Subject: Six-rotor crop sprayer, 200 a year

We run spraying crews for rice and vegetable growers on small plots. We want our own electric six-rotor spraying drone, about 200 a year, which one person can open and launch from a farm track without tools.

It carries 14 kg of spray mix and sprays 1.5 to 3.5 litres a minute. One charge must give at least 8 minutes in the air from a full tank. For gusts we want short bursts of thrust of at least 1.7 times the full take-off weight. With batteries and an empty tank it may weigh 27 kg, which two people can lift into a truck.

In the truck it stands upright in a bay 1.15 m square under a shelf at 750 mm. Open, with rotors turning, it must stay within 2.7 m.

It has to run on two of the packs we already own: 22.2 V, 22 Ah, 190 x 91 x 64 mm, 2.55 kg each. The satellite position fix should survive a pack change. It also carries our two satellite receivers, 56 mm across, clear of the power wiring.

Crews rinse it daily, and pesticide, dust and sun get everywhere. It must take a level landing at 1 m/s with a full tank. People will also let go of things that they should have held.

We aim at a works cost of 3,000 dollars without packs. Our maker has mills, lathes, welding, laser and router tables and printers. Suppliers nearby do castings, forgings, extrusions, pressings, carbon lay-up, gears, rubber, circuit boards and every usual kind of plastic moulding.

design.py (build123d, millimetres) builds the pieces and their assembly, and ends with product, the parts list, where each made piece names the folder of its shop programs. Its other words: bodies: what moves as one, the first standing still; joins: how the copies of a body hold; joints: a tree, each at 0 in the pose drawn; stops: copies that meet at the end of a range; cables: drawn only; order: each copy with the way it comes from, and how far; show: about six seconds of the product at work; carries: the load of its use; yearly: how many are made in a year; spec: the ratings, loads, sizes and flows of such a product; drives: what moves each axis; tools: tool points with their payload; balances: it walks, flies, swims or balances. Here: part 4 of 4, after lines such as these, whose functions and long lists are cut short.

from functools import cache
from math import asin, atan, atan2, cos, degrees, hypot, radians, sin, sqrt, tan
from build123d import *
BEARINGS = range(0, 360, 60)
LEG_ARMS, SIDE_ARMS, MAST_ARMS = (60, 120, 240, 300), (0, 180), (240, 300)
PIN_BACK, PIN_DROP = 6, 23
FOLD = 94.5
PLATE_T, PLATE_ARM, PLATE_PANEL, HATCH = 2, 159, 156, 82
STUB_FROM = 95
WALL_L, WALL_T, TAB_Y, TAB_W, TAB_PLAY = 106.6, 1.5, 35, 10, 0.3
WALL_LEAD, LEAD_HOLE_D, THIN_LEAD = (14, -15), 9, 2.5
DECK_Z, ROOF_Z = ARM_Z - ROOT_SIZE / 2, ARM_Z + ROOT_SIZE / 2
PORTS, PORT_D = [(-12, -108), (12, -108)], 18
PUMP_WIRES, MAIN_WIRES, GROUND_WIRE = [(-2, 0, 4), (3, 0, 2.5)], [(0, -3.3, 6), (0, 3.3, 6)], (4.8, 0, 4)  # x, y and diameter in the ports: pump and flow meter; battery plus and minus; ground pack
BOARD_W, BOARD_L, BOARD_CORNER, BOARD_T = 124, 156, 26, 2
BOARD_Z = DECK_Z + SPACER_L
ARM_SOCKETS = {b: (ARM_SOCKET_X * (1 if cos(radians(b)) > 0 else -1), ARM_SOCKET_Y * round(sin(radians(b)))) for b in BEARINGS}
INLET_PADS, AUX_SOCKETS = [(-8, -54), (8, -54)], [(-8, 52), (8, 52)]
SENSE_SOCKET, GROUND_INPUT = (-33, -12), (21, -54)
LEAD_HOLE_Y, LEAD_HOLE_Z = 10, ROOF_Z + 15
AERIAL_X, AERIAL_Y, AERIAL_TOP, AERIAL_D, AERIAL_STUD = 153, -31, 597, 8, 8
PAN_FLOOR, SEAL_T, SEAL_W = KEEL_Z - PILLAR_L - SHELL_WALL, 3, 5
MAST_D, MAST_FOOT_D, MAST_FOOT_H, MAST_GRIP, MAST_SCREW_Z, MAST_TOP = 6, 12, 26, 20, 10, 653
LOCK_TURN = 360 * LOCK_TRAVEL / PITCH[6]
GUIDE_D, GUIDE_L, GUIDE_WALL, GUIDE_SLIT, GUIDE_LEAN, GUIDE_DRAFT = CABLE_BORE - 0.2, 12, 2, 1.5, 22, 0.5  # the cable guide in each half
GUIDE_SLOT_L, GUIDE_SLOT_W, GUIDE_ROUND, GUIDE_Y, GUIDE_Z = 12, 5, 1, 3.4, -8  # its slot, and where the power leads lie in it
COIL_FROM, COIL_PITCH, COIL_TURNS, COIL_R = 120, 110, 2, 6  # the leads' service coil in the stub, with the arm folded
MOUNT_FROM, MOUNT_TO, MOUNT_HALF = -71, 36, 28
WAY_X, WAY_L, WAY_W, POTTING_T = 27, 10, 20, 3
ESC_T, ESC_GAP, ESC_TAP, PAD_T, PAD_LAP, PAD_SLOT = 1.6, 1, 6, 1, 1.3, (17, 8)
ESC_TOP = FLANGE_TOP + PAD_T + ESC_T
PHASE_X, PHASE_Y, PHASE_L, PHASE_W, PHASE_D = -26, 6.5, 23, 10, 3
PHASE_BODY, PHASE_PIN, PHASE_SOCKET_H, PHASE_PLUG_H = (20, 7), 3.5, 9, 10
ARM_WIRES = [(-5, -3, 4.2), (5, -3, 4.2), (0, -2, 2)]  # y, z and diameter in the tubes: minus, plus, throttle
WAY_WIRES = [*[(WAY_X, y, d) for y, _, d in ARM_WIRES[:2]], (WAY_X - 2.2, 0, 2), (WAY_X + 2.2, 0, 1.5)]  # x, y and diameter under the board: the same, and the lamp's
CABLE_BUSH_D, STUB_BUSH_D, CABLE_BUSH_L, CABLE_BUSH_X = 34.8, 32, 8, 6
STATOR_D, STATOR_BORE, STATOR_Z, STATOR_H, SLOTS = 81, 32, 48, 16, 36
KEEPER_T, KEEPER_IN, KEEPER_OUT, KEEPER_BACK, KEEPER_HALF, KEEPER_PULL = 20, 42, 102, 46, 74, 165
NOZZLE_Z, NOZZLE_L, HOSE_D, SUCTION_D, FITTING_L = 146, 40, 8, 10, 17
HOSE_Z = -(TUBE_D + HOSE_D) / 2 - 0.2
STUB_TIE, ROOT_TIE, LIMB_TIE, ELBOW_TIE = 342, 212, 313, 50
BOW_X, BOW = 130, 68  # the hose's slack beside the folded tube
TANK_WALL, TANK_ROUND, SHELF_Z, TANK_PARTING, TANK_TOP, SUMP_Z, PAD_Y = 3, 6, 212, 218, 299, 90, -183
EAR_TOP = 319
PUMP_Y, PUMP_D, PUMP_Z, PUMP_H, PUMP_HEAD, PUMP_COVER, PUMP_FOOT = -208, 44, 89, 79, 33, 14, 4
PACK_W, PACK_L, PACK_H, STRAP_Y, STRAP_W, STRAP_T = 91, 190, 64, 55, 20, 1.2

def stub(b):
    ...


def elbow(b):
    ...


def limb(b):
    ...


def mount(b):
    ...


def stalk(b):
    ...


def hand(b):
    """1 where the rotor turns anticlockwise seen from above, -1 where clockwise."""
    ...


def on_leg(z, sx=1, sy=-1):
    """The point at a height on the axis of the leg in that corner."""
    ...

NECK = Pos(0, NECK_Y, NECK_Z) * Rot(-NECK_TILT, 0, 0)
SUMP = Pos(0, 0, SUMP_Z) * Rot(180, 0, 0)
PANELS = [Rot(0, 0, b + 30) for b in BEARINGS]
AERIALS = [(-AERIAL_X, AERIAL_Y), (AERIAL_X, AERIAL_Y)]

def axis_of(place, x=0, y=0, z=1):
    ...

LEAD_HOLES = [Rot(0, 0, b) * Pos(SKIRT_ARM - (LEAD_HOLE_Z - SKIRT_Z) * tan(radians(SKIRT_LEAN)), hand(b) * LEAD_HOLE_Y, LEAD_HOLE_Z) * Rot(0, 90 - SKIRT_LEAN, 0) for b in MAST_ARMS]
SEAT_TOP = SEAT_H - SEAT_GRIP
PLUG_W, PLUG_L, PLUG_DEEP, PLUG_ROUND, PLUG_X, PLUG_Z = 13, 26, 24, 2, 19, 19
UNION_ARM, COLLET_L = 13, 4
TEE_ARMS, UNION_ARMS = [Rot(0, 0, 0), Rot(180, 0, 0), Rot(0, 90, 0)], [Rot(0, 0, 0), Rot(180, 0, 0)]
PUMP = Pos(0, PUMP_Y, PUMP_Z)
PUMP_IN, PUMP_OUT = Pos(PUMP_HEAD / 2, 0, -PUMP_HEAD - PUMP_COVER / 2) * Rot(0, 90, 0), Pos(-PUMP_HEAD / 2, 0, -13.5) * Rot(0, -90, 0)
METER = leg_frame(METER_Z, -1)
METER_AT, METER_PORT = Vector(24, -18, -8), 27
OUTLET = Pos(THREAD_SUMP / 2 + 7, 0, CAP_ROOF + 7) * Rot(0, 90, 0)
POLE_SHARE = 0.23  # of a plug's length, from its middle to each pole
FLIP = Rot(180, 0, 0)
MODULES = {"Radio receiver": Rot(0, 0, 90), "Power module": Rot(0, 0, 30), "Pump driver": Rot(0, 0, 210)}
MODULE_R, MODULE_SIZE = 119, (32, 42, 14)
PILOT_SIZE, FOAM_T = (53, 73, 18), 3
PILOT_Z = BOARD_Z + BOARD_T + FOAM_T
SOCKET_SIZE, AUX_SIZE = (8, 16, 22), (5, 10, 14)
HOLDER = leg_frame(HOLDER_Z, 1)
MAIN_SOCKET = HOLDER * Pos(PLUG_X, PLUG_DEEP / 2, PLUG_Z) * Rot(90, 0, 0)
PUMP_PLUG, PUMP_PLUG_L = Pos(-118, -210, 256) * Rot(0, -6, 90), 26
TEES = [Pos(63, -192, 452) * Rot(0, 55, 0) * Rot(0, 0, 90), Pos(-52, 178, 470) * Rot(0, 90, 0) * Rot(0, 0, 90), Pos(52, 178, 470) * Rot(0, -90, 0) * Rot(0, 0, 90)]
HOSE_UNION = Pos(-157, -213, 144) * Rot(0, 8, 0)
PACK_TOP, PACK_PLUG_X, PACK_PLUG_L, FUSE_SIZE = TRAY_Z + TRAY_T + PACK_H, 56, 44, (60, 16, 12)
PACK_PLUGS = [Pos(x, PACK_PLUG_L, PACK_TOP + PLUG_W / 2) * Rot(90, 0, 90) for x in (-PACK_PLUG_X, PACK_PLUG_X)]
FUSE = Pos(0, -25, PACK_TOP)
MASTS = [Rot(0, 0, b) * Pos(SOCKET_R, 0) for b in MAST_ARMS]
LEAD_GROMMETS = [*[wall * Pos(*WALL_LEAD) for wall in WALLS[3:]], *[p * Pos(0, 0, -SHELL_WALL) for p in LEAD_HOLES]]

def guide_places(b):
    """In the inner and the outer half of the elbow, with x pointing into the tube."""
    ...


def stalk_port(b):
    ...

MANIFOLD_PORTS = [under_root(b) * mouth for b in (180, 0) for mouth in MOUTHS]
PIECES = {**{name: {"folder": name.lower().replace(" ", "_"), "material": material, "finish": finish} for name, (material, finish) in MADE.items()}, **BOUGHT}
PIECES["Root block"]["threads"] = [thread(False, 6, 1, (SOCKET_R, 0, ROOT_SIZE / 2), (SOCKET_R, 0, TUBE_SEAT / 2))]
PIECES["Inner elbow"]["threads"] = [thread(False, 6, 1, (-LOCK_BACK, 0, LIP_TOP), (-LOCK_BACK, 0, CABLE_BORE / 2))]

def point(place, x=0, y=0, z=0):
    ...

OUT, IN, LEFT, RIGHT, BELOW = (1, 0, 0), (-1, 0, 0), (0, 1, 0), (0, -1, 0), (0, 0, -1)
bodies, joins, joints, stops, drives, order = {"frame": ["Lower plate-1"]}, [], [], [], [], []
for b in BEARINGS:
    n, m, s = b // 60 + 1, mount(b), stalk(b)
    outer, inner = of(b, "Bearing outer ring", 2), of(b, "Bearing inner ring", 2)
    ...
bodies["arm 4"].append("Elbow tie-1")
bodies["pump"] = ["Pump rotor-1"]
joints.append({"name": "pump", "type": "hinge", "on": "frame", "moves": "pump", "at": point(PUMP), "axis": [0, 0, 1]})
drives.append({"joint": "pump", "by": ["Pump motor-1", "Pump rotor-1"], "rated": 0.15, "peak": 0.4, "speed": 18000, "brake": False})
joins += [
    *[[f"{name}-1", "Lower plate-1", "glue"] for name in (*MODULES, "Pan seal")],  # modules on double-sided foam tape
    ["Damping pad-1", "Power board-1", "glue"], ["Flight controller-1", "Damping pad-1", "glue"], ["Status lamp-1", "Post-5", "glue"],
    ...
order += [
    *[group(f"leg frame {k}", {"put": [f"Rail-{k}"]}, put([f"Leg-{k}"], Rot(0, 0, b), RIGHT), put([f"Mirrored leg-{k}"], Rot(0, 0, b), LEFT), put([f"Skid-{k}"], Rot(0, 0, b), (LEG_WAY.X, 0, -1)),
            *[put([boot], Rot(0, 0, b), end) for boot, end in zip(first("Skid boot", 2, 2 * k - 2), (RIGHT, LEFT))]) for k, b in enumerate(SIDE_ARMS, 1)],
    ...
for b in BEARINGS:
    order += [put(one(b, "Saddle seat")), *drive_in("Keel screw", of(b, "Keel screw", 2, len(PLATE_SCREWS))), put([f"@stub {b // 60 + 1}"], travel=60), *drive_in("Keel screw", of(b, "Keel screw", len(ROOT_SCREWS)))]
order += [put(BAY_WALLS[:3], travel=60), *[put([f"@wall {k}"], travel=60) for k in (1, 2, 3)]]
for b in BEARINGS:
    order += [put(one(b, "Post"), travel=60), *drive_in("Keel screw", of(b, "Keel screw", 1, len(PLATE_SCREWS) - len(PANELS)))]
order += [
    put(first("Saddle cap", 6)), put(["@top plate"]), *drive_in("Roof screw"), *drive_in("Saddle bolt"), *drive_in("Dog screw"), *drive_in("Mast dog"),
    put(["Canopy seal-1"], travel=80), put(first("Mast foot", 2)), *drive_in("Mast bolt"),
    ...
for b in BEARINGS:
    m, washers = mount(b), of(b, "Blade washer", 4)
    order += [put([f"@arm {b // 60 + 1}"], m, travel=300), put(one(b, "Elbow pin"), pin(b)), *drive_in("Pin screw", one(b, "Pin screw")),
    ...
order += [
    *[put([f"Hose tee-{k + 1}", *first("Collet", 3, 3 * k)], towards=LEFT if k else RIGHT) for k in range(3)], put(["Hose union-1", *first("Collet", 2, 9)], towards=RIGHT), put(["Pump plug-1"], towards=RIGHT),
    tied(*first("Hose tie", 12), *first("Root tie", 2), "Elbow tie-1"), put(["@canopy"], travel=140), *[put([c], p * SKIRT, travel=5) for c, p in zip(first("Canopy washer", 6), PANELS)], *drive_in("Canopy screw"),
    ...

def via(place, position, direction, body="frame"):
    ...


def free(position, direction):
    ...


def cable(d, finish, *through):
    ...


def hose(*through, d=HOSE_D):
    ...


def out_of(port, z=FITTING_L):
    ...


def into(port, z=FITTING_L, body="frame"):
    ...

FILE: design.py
# Supply rails
#   44.4 V, 100 A hovering. Two 6S packs in series, with the 200 A fuse against short circuits in the link between them. Each has its own anti-spark connector:
#   the one mated last is the main switch, and pulling either cuts the drives. 8 AWG runs from them straight to the power board.
#   The open socket on the right leg takes a ground pack, whose lead has a 10 A fuse. Two cores of 20 AWG run from it to a diode on the power board, which feeds the power module alone and keeps the socket dead.
#   So the controller and its satellite fix stay alive while the flight packs are changed.
#   The power board's shunt gives the flight controller current, voltage and charge used; it holds the sum to 150 A, and to 300 A for five seconds.
#   From the power board: six 70 A fuses and XT60 sockets, 12 AWG to each speed controller (17 A hovering, 60 A for seconds), and a three-pole plug to its stator;
#   a 5 A fuse and an XT30 to the pump driver, and two cores by way of an XT60 to the brushed pump (1.5 A); a 2 A fuse, a second diode and an XT30 to the power module.
#   12 V, 0.2 A: each speed controller's own converter, for its gate drivers and its navigation lamp.
#   5 V, 3 A: power module to the flight controller, which feeds the radio receiver, both satellite receivers, the flow meter and the status lamp.
# Signals: one throttle lead from the flight controller to the pump driver and to each speed controller, which answers on it with speed, current and temperature.
#   A speed controller holds its motor to 60 A, and cuts out at 75 A or 110 C. The motors have no brake or encoder; the radio disarms them.
RED_WIRE, BLACK_WIRE, UPWARD = "red rubber", "black rubber", (0, 0, 1)
BOARD_TOP, ESC_UNDER = BOARD_Z + BOARD_T, ESC_TOP - ESC_T
cables = []


def service_coil(b, y, z):
    """A lead's loose turns in the stub. They open toward the wall and take up what the elbow feeds in as the arm is raised"""
    start, heading = degrees(atan2(z, y)), (COIL_PITCH, 0, COIL_R * radians(360))
    return [via(stub(b) * Rot(start + turn, 0, 0), (COIL_FROM + COIL_PITCH * turn / 360, COIL_R, 0), heading) for turn in range(0, 360 * COIL_TURNS + 1, 90)]


def across_elbow(b, lane, arm):
    """Through both guides, and between them in an arc about the pin."""
    inner, outer = guide_places(b)
    return [via(inner, (GUIDE_L, -lane, GUIDE_Z), IN), via(elbow(b), (-PIN_BACK - GUIDE_ROUND / 2, lane, GUIDE_Z), OUT),
            via(limb(b), (GUIDE_ROUND / 2 - PIN_BACK, lane, GUIDE_Z), OUT, arm), via(outer, (GUIDE_L, lane, GUIDE_Z), OUT, arm)]


def through_arm(b, y, z, x, lane):
    """From a stub's inner mouth across the elbow, and from the outer tube's end up the wire way into the speed controller's underside."""
    arm, m, bend = f"arm {b // 60 + 1}", mount(b), CABLE_BUSH_X + CABLE_BUSH_L
    return [*[via(stub(b), (STUB_FROM + along, y, z), OUT) for along in (0, CABLE_BUSH_L)], *service_coil(b, y, z), *across_elbow(b, lane, arm), via(m, (bend, y, z), OUT, arm),
            via(m, (x, y, z + x - bend), UPWARD, arm), via(m, (x, y, ESC_UNDER), UPWARD, arm)]


for b in BEARINGS:
    arm, m, (x, y) = f"arm {b // 60 + 1}", mount(b), ARM_SOCKETS[b]
    for side, (*way_in, d) in zip((-1, 1), ARM_WIRES):  # both in black sleeving
        turn = 1 if x > 0 else -1
        cables.append(cable(d, BLACK_WIRE, free((x, y + 3.6 * side * turn, BOARD_TOP + SOCKET_SIZE[2] - 2), UPWARD), via(stub(b), (hypot(x, y) + 14, 4.5 * side, 21), OUT), *through_arm(b, *way_in, WAY_X, side * GUIDE_Y)))
    *way_in, d = ARM_WIRES[2]
    cables.append(cable(d, BLACK_WIRE, free((0.45 * x, 0.7 * y, PILOT_Z + PILOT_SIZE[2]), UPWARD), via(stub(b), (hypot(x, y) + 4, 0, 27), OUT), *through_arm(b, *way_in, WAY_WIRES[2][0], 0)))
    cables += [cable(PHASE_D, BLACK_WIRE, via(m, (PHASE_X, y, ESC_TOP + PHASE_SOCKET_H + PHASE_PLUG_H), UPWARD, arm), via(m, (PHASE_X, y, STATOR_Z - 2.2), UPWARD, arm)) for y in (-PHASE_Y, 0, PHASE_Y)]
    x, y, d = WAY_WIRES[3]
    cables.append(cable(d, RED_WIRE, via(m, (x, y, ESC_UNDER), BELOW, arm), via(m, (x, y, 15), BELOW, arm), via(m, (MOUNT_TO + 0.5, y, 8), OUT, arm)))

# The liquid: sump, pump, union, flow meter, left manifold, both tees at the nose, right manifold, tee at the tail; each passes one arm or two its share.
LEFT_PORTS, RIGHT_PORTS = MANIFOLD_PORTS[:3], MANIFOLD_PORTS[3:]
UNION_MOUTH = UNION_ARM + 4
TAIL_TEE, LEFT_TEE, RIGHT_TEE = [[tee * arm for arm in TEE_ARMS] for tee in TEES]
FEEDS = {0: [*out_of(RIGHT_PORTS[0]), via(stub(0), (262, 0, HOSE_Z), OUT)], 180: [*out_of(LEFT_PORTS[0]), via(stub(180), (262, 0, HOSE_Z), OUT)],
         60: out_of(RIGHT_TEE[2], UNION_MOUTH), 120: out_of(LEFT_TEE[2], UNION_MOUTH),
         240: [*out_of(TAIL_TEE[1], UNION_MOUTH), free((24, -192, 440), (-1, 0, 0.3)), free((-72, -194, 472), (-1, 0, 0.3)), via(stub(240), (262, 0, HOSE_Z), OUT)],
         300: [*out_of(TAIL_TEE[0], UNION_MOUTH), via(stub(300), (262, 0, HOSE_Z), OUT)]}
# Each hose passes between the elbow's lugs and is free for 390 from the tie on the stub to the tie by the motor. The raised arm needs 370; folded, the rest stands off the tube in a bow.
for b, feed in FEEDS.items():
    arm, bow = f"arm {b // 60 + 1}", Vector(0, -BOW if 0 < b < 180 else BOW, 0).rotate(Axis.X, b)
    cables.append(hose(*feed, via(stub(b), (STUB_TIE, 0, HOSE_Z), OUT), via(limb(b), (32, 0, -27), OUT, arm), via(limb(b), bow + Vector(BOW_X, 0, HOSE_Z), OUT, arm),
                       via(limb(b), (LIMB_TIE, 0, HOSE_Z), OUT, arm), *into(stalk_port(b), body=arm)))


def through_wall(k):
    """Inward through the grommet of a wall at the tail."""
    hole, inward = (LEAD_GROMMETS[k] * Pos(0, 0, WALL_T / 2)).position, axis_of(PANELS[k + 3], *IN)
    return [free(hole + inward * step, inward) for step in (-2.5, 2.5)]


def through_port(port, wire):
    return [free((port[0] + wire[0], port[1] + wire[1], z), UPWARD) for z in (PAN_FLOOR - 2, DECK_Z + 2)]


cables += [
    hose(*out_of(SUMP * OUTLET), free((92, -38, 62), (0, -1, -0.2)), free((94, -110, 50), RIGHT), free((94, -168, 49), RIGHT), free((54, PUMP_Y, 49), IN), *into(PUMP * PUMP_IN, 0), d=SUCTION_D),
    hose(*out_of(PUMP * PUMP_OUT), free((-80, -212, 80), (-1, -0.1, 0.15)), free((-132, -216, 100), (-1, 0, 0.25)), *into(HOSE_UNION * FLIP, UNION_MOUTH)),
    hose(*out_of(HOSE_UNION, UNION_MOUTH), *into(METER * Pos(METER_AT) * FLIP, METER_PORT)),
    hose(*out_of(METER * Pos(METER_AT), METER_PORT), free((-119, -168, 290), (-0.1, 0.9, 1)), free((-150, -110, 430), (-0.5, 0.4, 1)), *into(LEFT_PORTS[1])),
    hose(*out_of(LEFT_PORTS[2]), free((-140, 104, 466), (0.6, 1, -0.2)), free((-118, 168, 462), (1, 1, 0)), *into(LEFT_TEE[1], UNION_MOUTH)),
    hose(*out_of(LEFT_TEE[0], UNION_MOUTH), *into(RIGHT_TEE[0], UNION_MOUTH)),
    hose(*out_of(RIGHT_TEE[1], UNION_MOUTH), free((118, 168, 462), (1, -1, 0)), free((140, 104, 466), (0.6, -1, 0.2)), *into(RIGHT_PORTS[1])),
    hose(*out_of(RIGHT_PORTS[2]), free((146, -96, 460), (-0.8, -1, -0.2)), free((88, -124, 452), (-1, -0.2, 0)), *into(TAIL_TEE[2], UNION_MOUTH)),
    cable(5, BLACK_WIRE, via(PUMP, (-8, 0, PUMP_H), (-0.6, 0, 1)), free((-60, -204, 184), (-1, 0, 0.25)), free((-104, -208, 216), (-0.8, 0, 1)), via(PUMP_PLUG, (0, 0, 0), UPWARD)),
    cable(4, BLACK_WIRE, via(PUMP_PLUG, (0, 0, PUMP_PLUG_L), UPWARD), free((-98, -166, 345), (0.3, 0.6, 1)), free((-76, -140, 418), (0.5, 0.3, 1)), free((-36, -116, 444), (1, 0.4, 0.2)), *through_port(PORTS[0], PUMP_WIRES[0]),
          free((-13, -92, 506), (0, 1, 0.5)), free((-30, -70, 517), (-1, 0.7, 0.4)), free((-66, -58, 521), (-1, 0, -0.1)), via(MODULES["Pump driver"], (MODULE_R - 6, 8, DECK_Z + MODULE_SIZE[2]), (0.6, 0, -1))),
    cable(2.5, "#d8c840 rubber", via(METER, METER_AT + Vector(0, 8, 6), (0, 1, 0.6)), free((-116, -170, 318), (0.3, 0.3, 1)), free((-76, -146, 412), (0.5, 0.3, 1)), free((-36, -122, 440), (1, 0.5, 0.2)),
          *through_port(PORTS[0], PUMP_WIRES[1]), free((-9, -80, 512), LEFT), free((-9, -PILOT_SIZE[1] / 2, PILOT_Z + 9), LEFT)),
    cable(2.5, BLACK_WIRE, free((12, -PLATE_PANEL, DECK_Z + 3), (0, 1, 0.4)), *through_wall(1), free((2, -100, 505), (0, 1, 0.3)), free((0, -PILOT_SIZE[1] / 2, PILOT_Z + 12), LEFT)),
    cable(2, "white rubber", free((*SENSE_SOCKET, BOARD_TOP), UPWARD), free((*SENSE_SOCKET, PILOT_Z + 7), UPWARD), free((-PILOT_SIZE[0] / 2, SENSE_SOCKET[1], PILOT_Z + 14), OUT)),
    cable(3, BLACK_WIRE, via(MODULES["Radio receiver"], (MODULE_R - MODULE_SIZE[0] / 2, 0, DECK_Z + 10), (-1, 0, 0.3)), free((0, 60, 508), RIGHT), free((0, PILOT_SIZE[1] / 2, PILOT_Z + 12), RIGHT)),
    cable(3, RED_WIRE, free((*AUX_SOCKETS[1], BOARD_TOP + AUX_SIZE[2] - 2), UPWARD), free((48, 52, 538), OUT), via(MODULES["Power module"], (MODULE_R - 12, 6, DECK_Z + MODULE_SIZE[2]), (0.6, 0, -1))),
    cable(3, BLACK_WIRE, via(MODULES["Power module"], (MODULE_R - MODULE_SIZE[0] / 2, 0, DECK_Z + 11), (-1, 0, 0.2)), free((PILOT_SIZE[0] / 2, 20, PILOT_Z + 8), IN)),
    cable(3, RED_WIRE, free((*AUX_SOCKETS[0], BOARD_TOP + AUX_SIZE[2] - 2), UPWARD), free((-36, 10, 544), (-0.4, -1, 0)), free((-66, -36, 528), (-0.8, -0.6, -0.7)), via(MODULES["Pump driver"], (MODULE_R - 12, -6, DECK_Z + MODULE_SIZE[2]), (0.6, 0, -1))),
    cable(2, "white rubber", via(MODULES["Pump driver"], (MODULE_R - MODULE_SIZE[0] / 2, 0, DECK_Z + 11), (-1, 0, 0.2)), free((-PILOT_SIZE[0] / 2, -20, PILOT_Z + 8), OUT)),
    # A cord from the tank's top to the left leg; it carries no current.
    cable(3, BLACK_WIRE, free((-60, -140, TANK_TOP + 2), (-1, 0, 0.3)), free((-108, -150, EAR_TOP), (-1, -0.6, 0.2)), free(on_leg(328, -1) + Vector(6, 8, 0), (-0.6, -1, 0.2)))]
# The ground pack's lead, from the socket's back to its diode on the power board
cables.append(cable(GROUND_WIRE[2], BLACK_WIRE, via(MAIN_SOCKET, (0, 0, 0), BELOW), free((84, -116, 441), (-1, 0.2, 0.1)), free((44, PORTS[1][1], 446), IN), *through_port(PORTS[1], GROUND_WIRE),
                    free((20, -80, 506), (0.1, 1, 0)), free((*GROUND_INPUT, BOARD_TOP), BELOW)))
# The packs' lead rises behind the right leg and passes the socket by, on its way to the power board.
for side, (x, y), wire, plug in zip((-1, 1), INLET_PADS, MAIN_WIRES, reversed(PACK_PLUGS)):
    pole, lane = POLE_SHARE * PLUG_L, PACK_TOP + PLUG_W / 2
    cables += [
        *[cable(6, colour, free((-side * PACK_PLUG_X - across, PACK_L / 2 - 8, PACK_TOP), (0, -1, 0.55)), via(plug, (0, across, 0), UPWARD)) for colour, across in ((RED_WIRE, -pole), (BLACK_WIRE, pole))],
        cable(6, BLACK_WIRE, via(plug, (0, -side * pole, PACK_PLUG_L), UPWARD), via(FUSE, (-side * FUSE_SIZE[0] / 2, 0, FUSE_SIZE[2] / 2), (side, 0, 0))),
        cable(6, BLACK_WIRE, via(plug, (0, side * pole, PACK_PLUG_L), UPWARD), free((-side * (PACK_PLUG_X + pole), -STRAP_Y, lane), RIGHT), *[free((-20, -92, lane), OUT), free((60, -96, lane), OUT)] * (side > 0),
              free((100, -96 - 4 * side, EAR_TOP - 4), (1, -0.1, 0.3)), via(HOLDER, (3, 50 + 4 * side, -22), (0, -0.2, 1)),
              free((84, -116 + 4 * side, 430 + 4 * side), (-1, 0.2, 0.2)), free((44, PORTS[1][1] + wire[1], 438), IN), *through_port(PORTS[1], wire),
              free((8 + 4 * side, -80, 514 - 4 * side), (-0.2, 1, 0)), free((x, y, BOARD_TOP), BELOW))]
for k, (b, mast) in enumerate(zip(MAST_ARMS, MASTS)):
    side, y = 2 * k - 1, hand(b) * LEAD_HOLE_Y
    cables += [
        cable(THIN_LEAD, BLACK_WIRE, via(mast, (0, 1.6 * y, MAST_TOP + SEAT_TOP), BELOW), via(mast, (0, 0.65 * y, MAST_TOP - 28), BELOW), via(mast, (2, 1.8 * y, 575), BELOW), *into(LEAD_HOLES[k], 3),
              via(Rot(0, 0, b), (HATCH, y, ROOF_Z + 12), IN), free((12 * side, -10, PILOT_Z + PILOT_SIZE[2]), BELOW)),
        cable(THIN_LEAD, BLACK_WIRE, free((*AERIALS[k], ROOF_Z + PLATE_T - AERIAL_STUD), BELOW), via(PANELS[3 + 2 * k], (152, 33 * side, 510), (0, -side, 0)), *through_wall(2 * k),
              free((side * 76, -34, 512), (-side, 0.6, 0.2)), free((side * 30, 20, 546), (-side * 0.3, 1, 0)),
              free((side * 8, 80, 520), (0, 1, -0.5)), via(MODULES["Radio receiver"], (MODULE_R, -8 * side, DECK_Z + MODULE_SIZE[2]), (0.5, 0, -1)))]

ARMS = range(1, 7)
product = {
    "name": "Six-rotor crop sprayer with folding arms", "yearly": 200, "pieces": PIECES, "bodies": bodies, "joins": joins, "joints": joints, "stops": stops, "drives": drives,
    "cables": cables, "order": order, "balances": True, "carries": [{"on": ["Tank-1"], "newtons": 140}], "tools": [{"on": "Tank-1", "at": [0, 0, SHELF_Z], "payload_kg": 14}],
    "show": [{"move": {f"keeper {n}": KEEPER_PULL for n in ARMS}, "seconds": 0.6}, {"move": {f"elbow {n}": FOLD for n in ARMS}, "seconds": 1.6},
             {"move": {f"lock {n}": LOCK_TURN for n in ARMS}, "seconds": 0.6}, {"move": {f"blade {n}{letter}": 90 for n in ARMS for letter in "ab"}, "seconds": 1},
             {"light": True, "seconds": 0.3}, {"move": {**{f"rotor {n}": 1800 for n in ARMS}, "pump": 1440}, "seconds": 2.6, "steady": True}],
    "spec": {"grams": 21500, "volts": 44.4, "watts": 4400,
             # The tank is vented and bears only its head of liquid; the line after the pump bears the pump's 4.5 bar.
             "loads": [{"in": "Tank-1", "bar": 0.03}, *[{"in": copy, "bar": 4.5} for copy in ("Manifold-1", "Stalk foot-1", "Stalk tube-1")]],
             "flows": [{"of": "water", "bar": 0.03, "in": point(NECK, z=-2), "out": point(SUMP * OUTLET, z=3), "bore": 3},
                       {"of": "water", "bar": 4.5, "in": point(PUMP * PUMP_IN, z=-2), "out": point(PUMP * PUMP_OUT, z=3), "bore": 5},
                       {"of": "water", "bar": 4.5, "in": point(LEFT_PORTS[1], z=3), "out": point(LEFT_PORTS[0], z=3), "bore": 5},
                       {"of": "water", "bar": 4.5, "in": point(stalk_port(0), z=3), "out": point(stalk(0), z=NOZZLE_Z + NOZZLE_L + 28), "bore": 3}]},
}
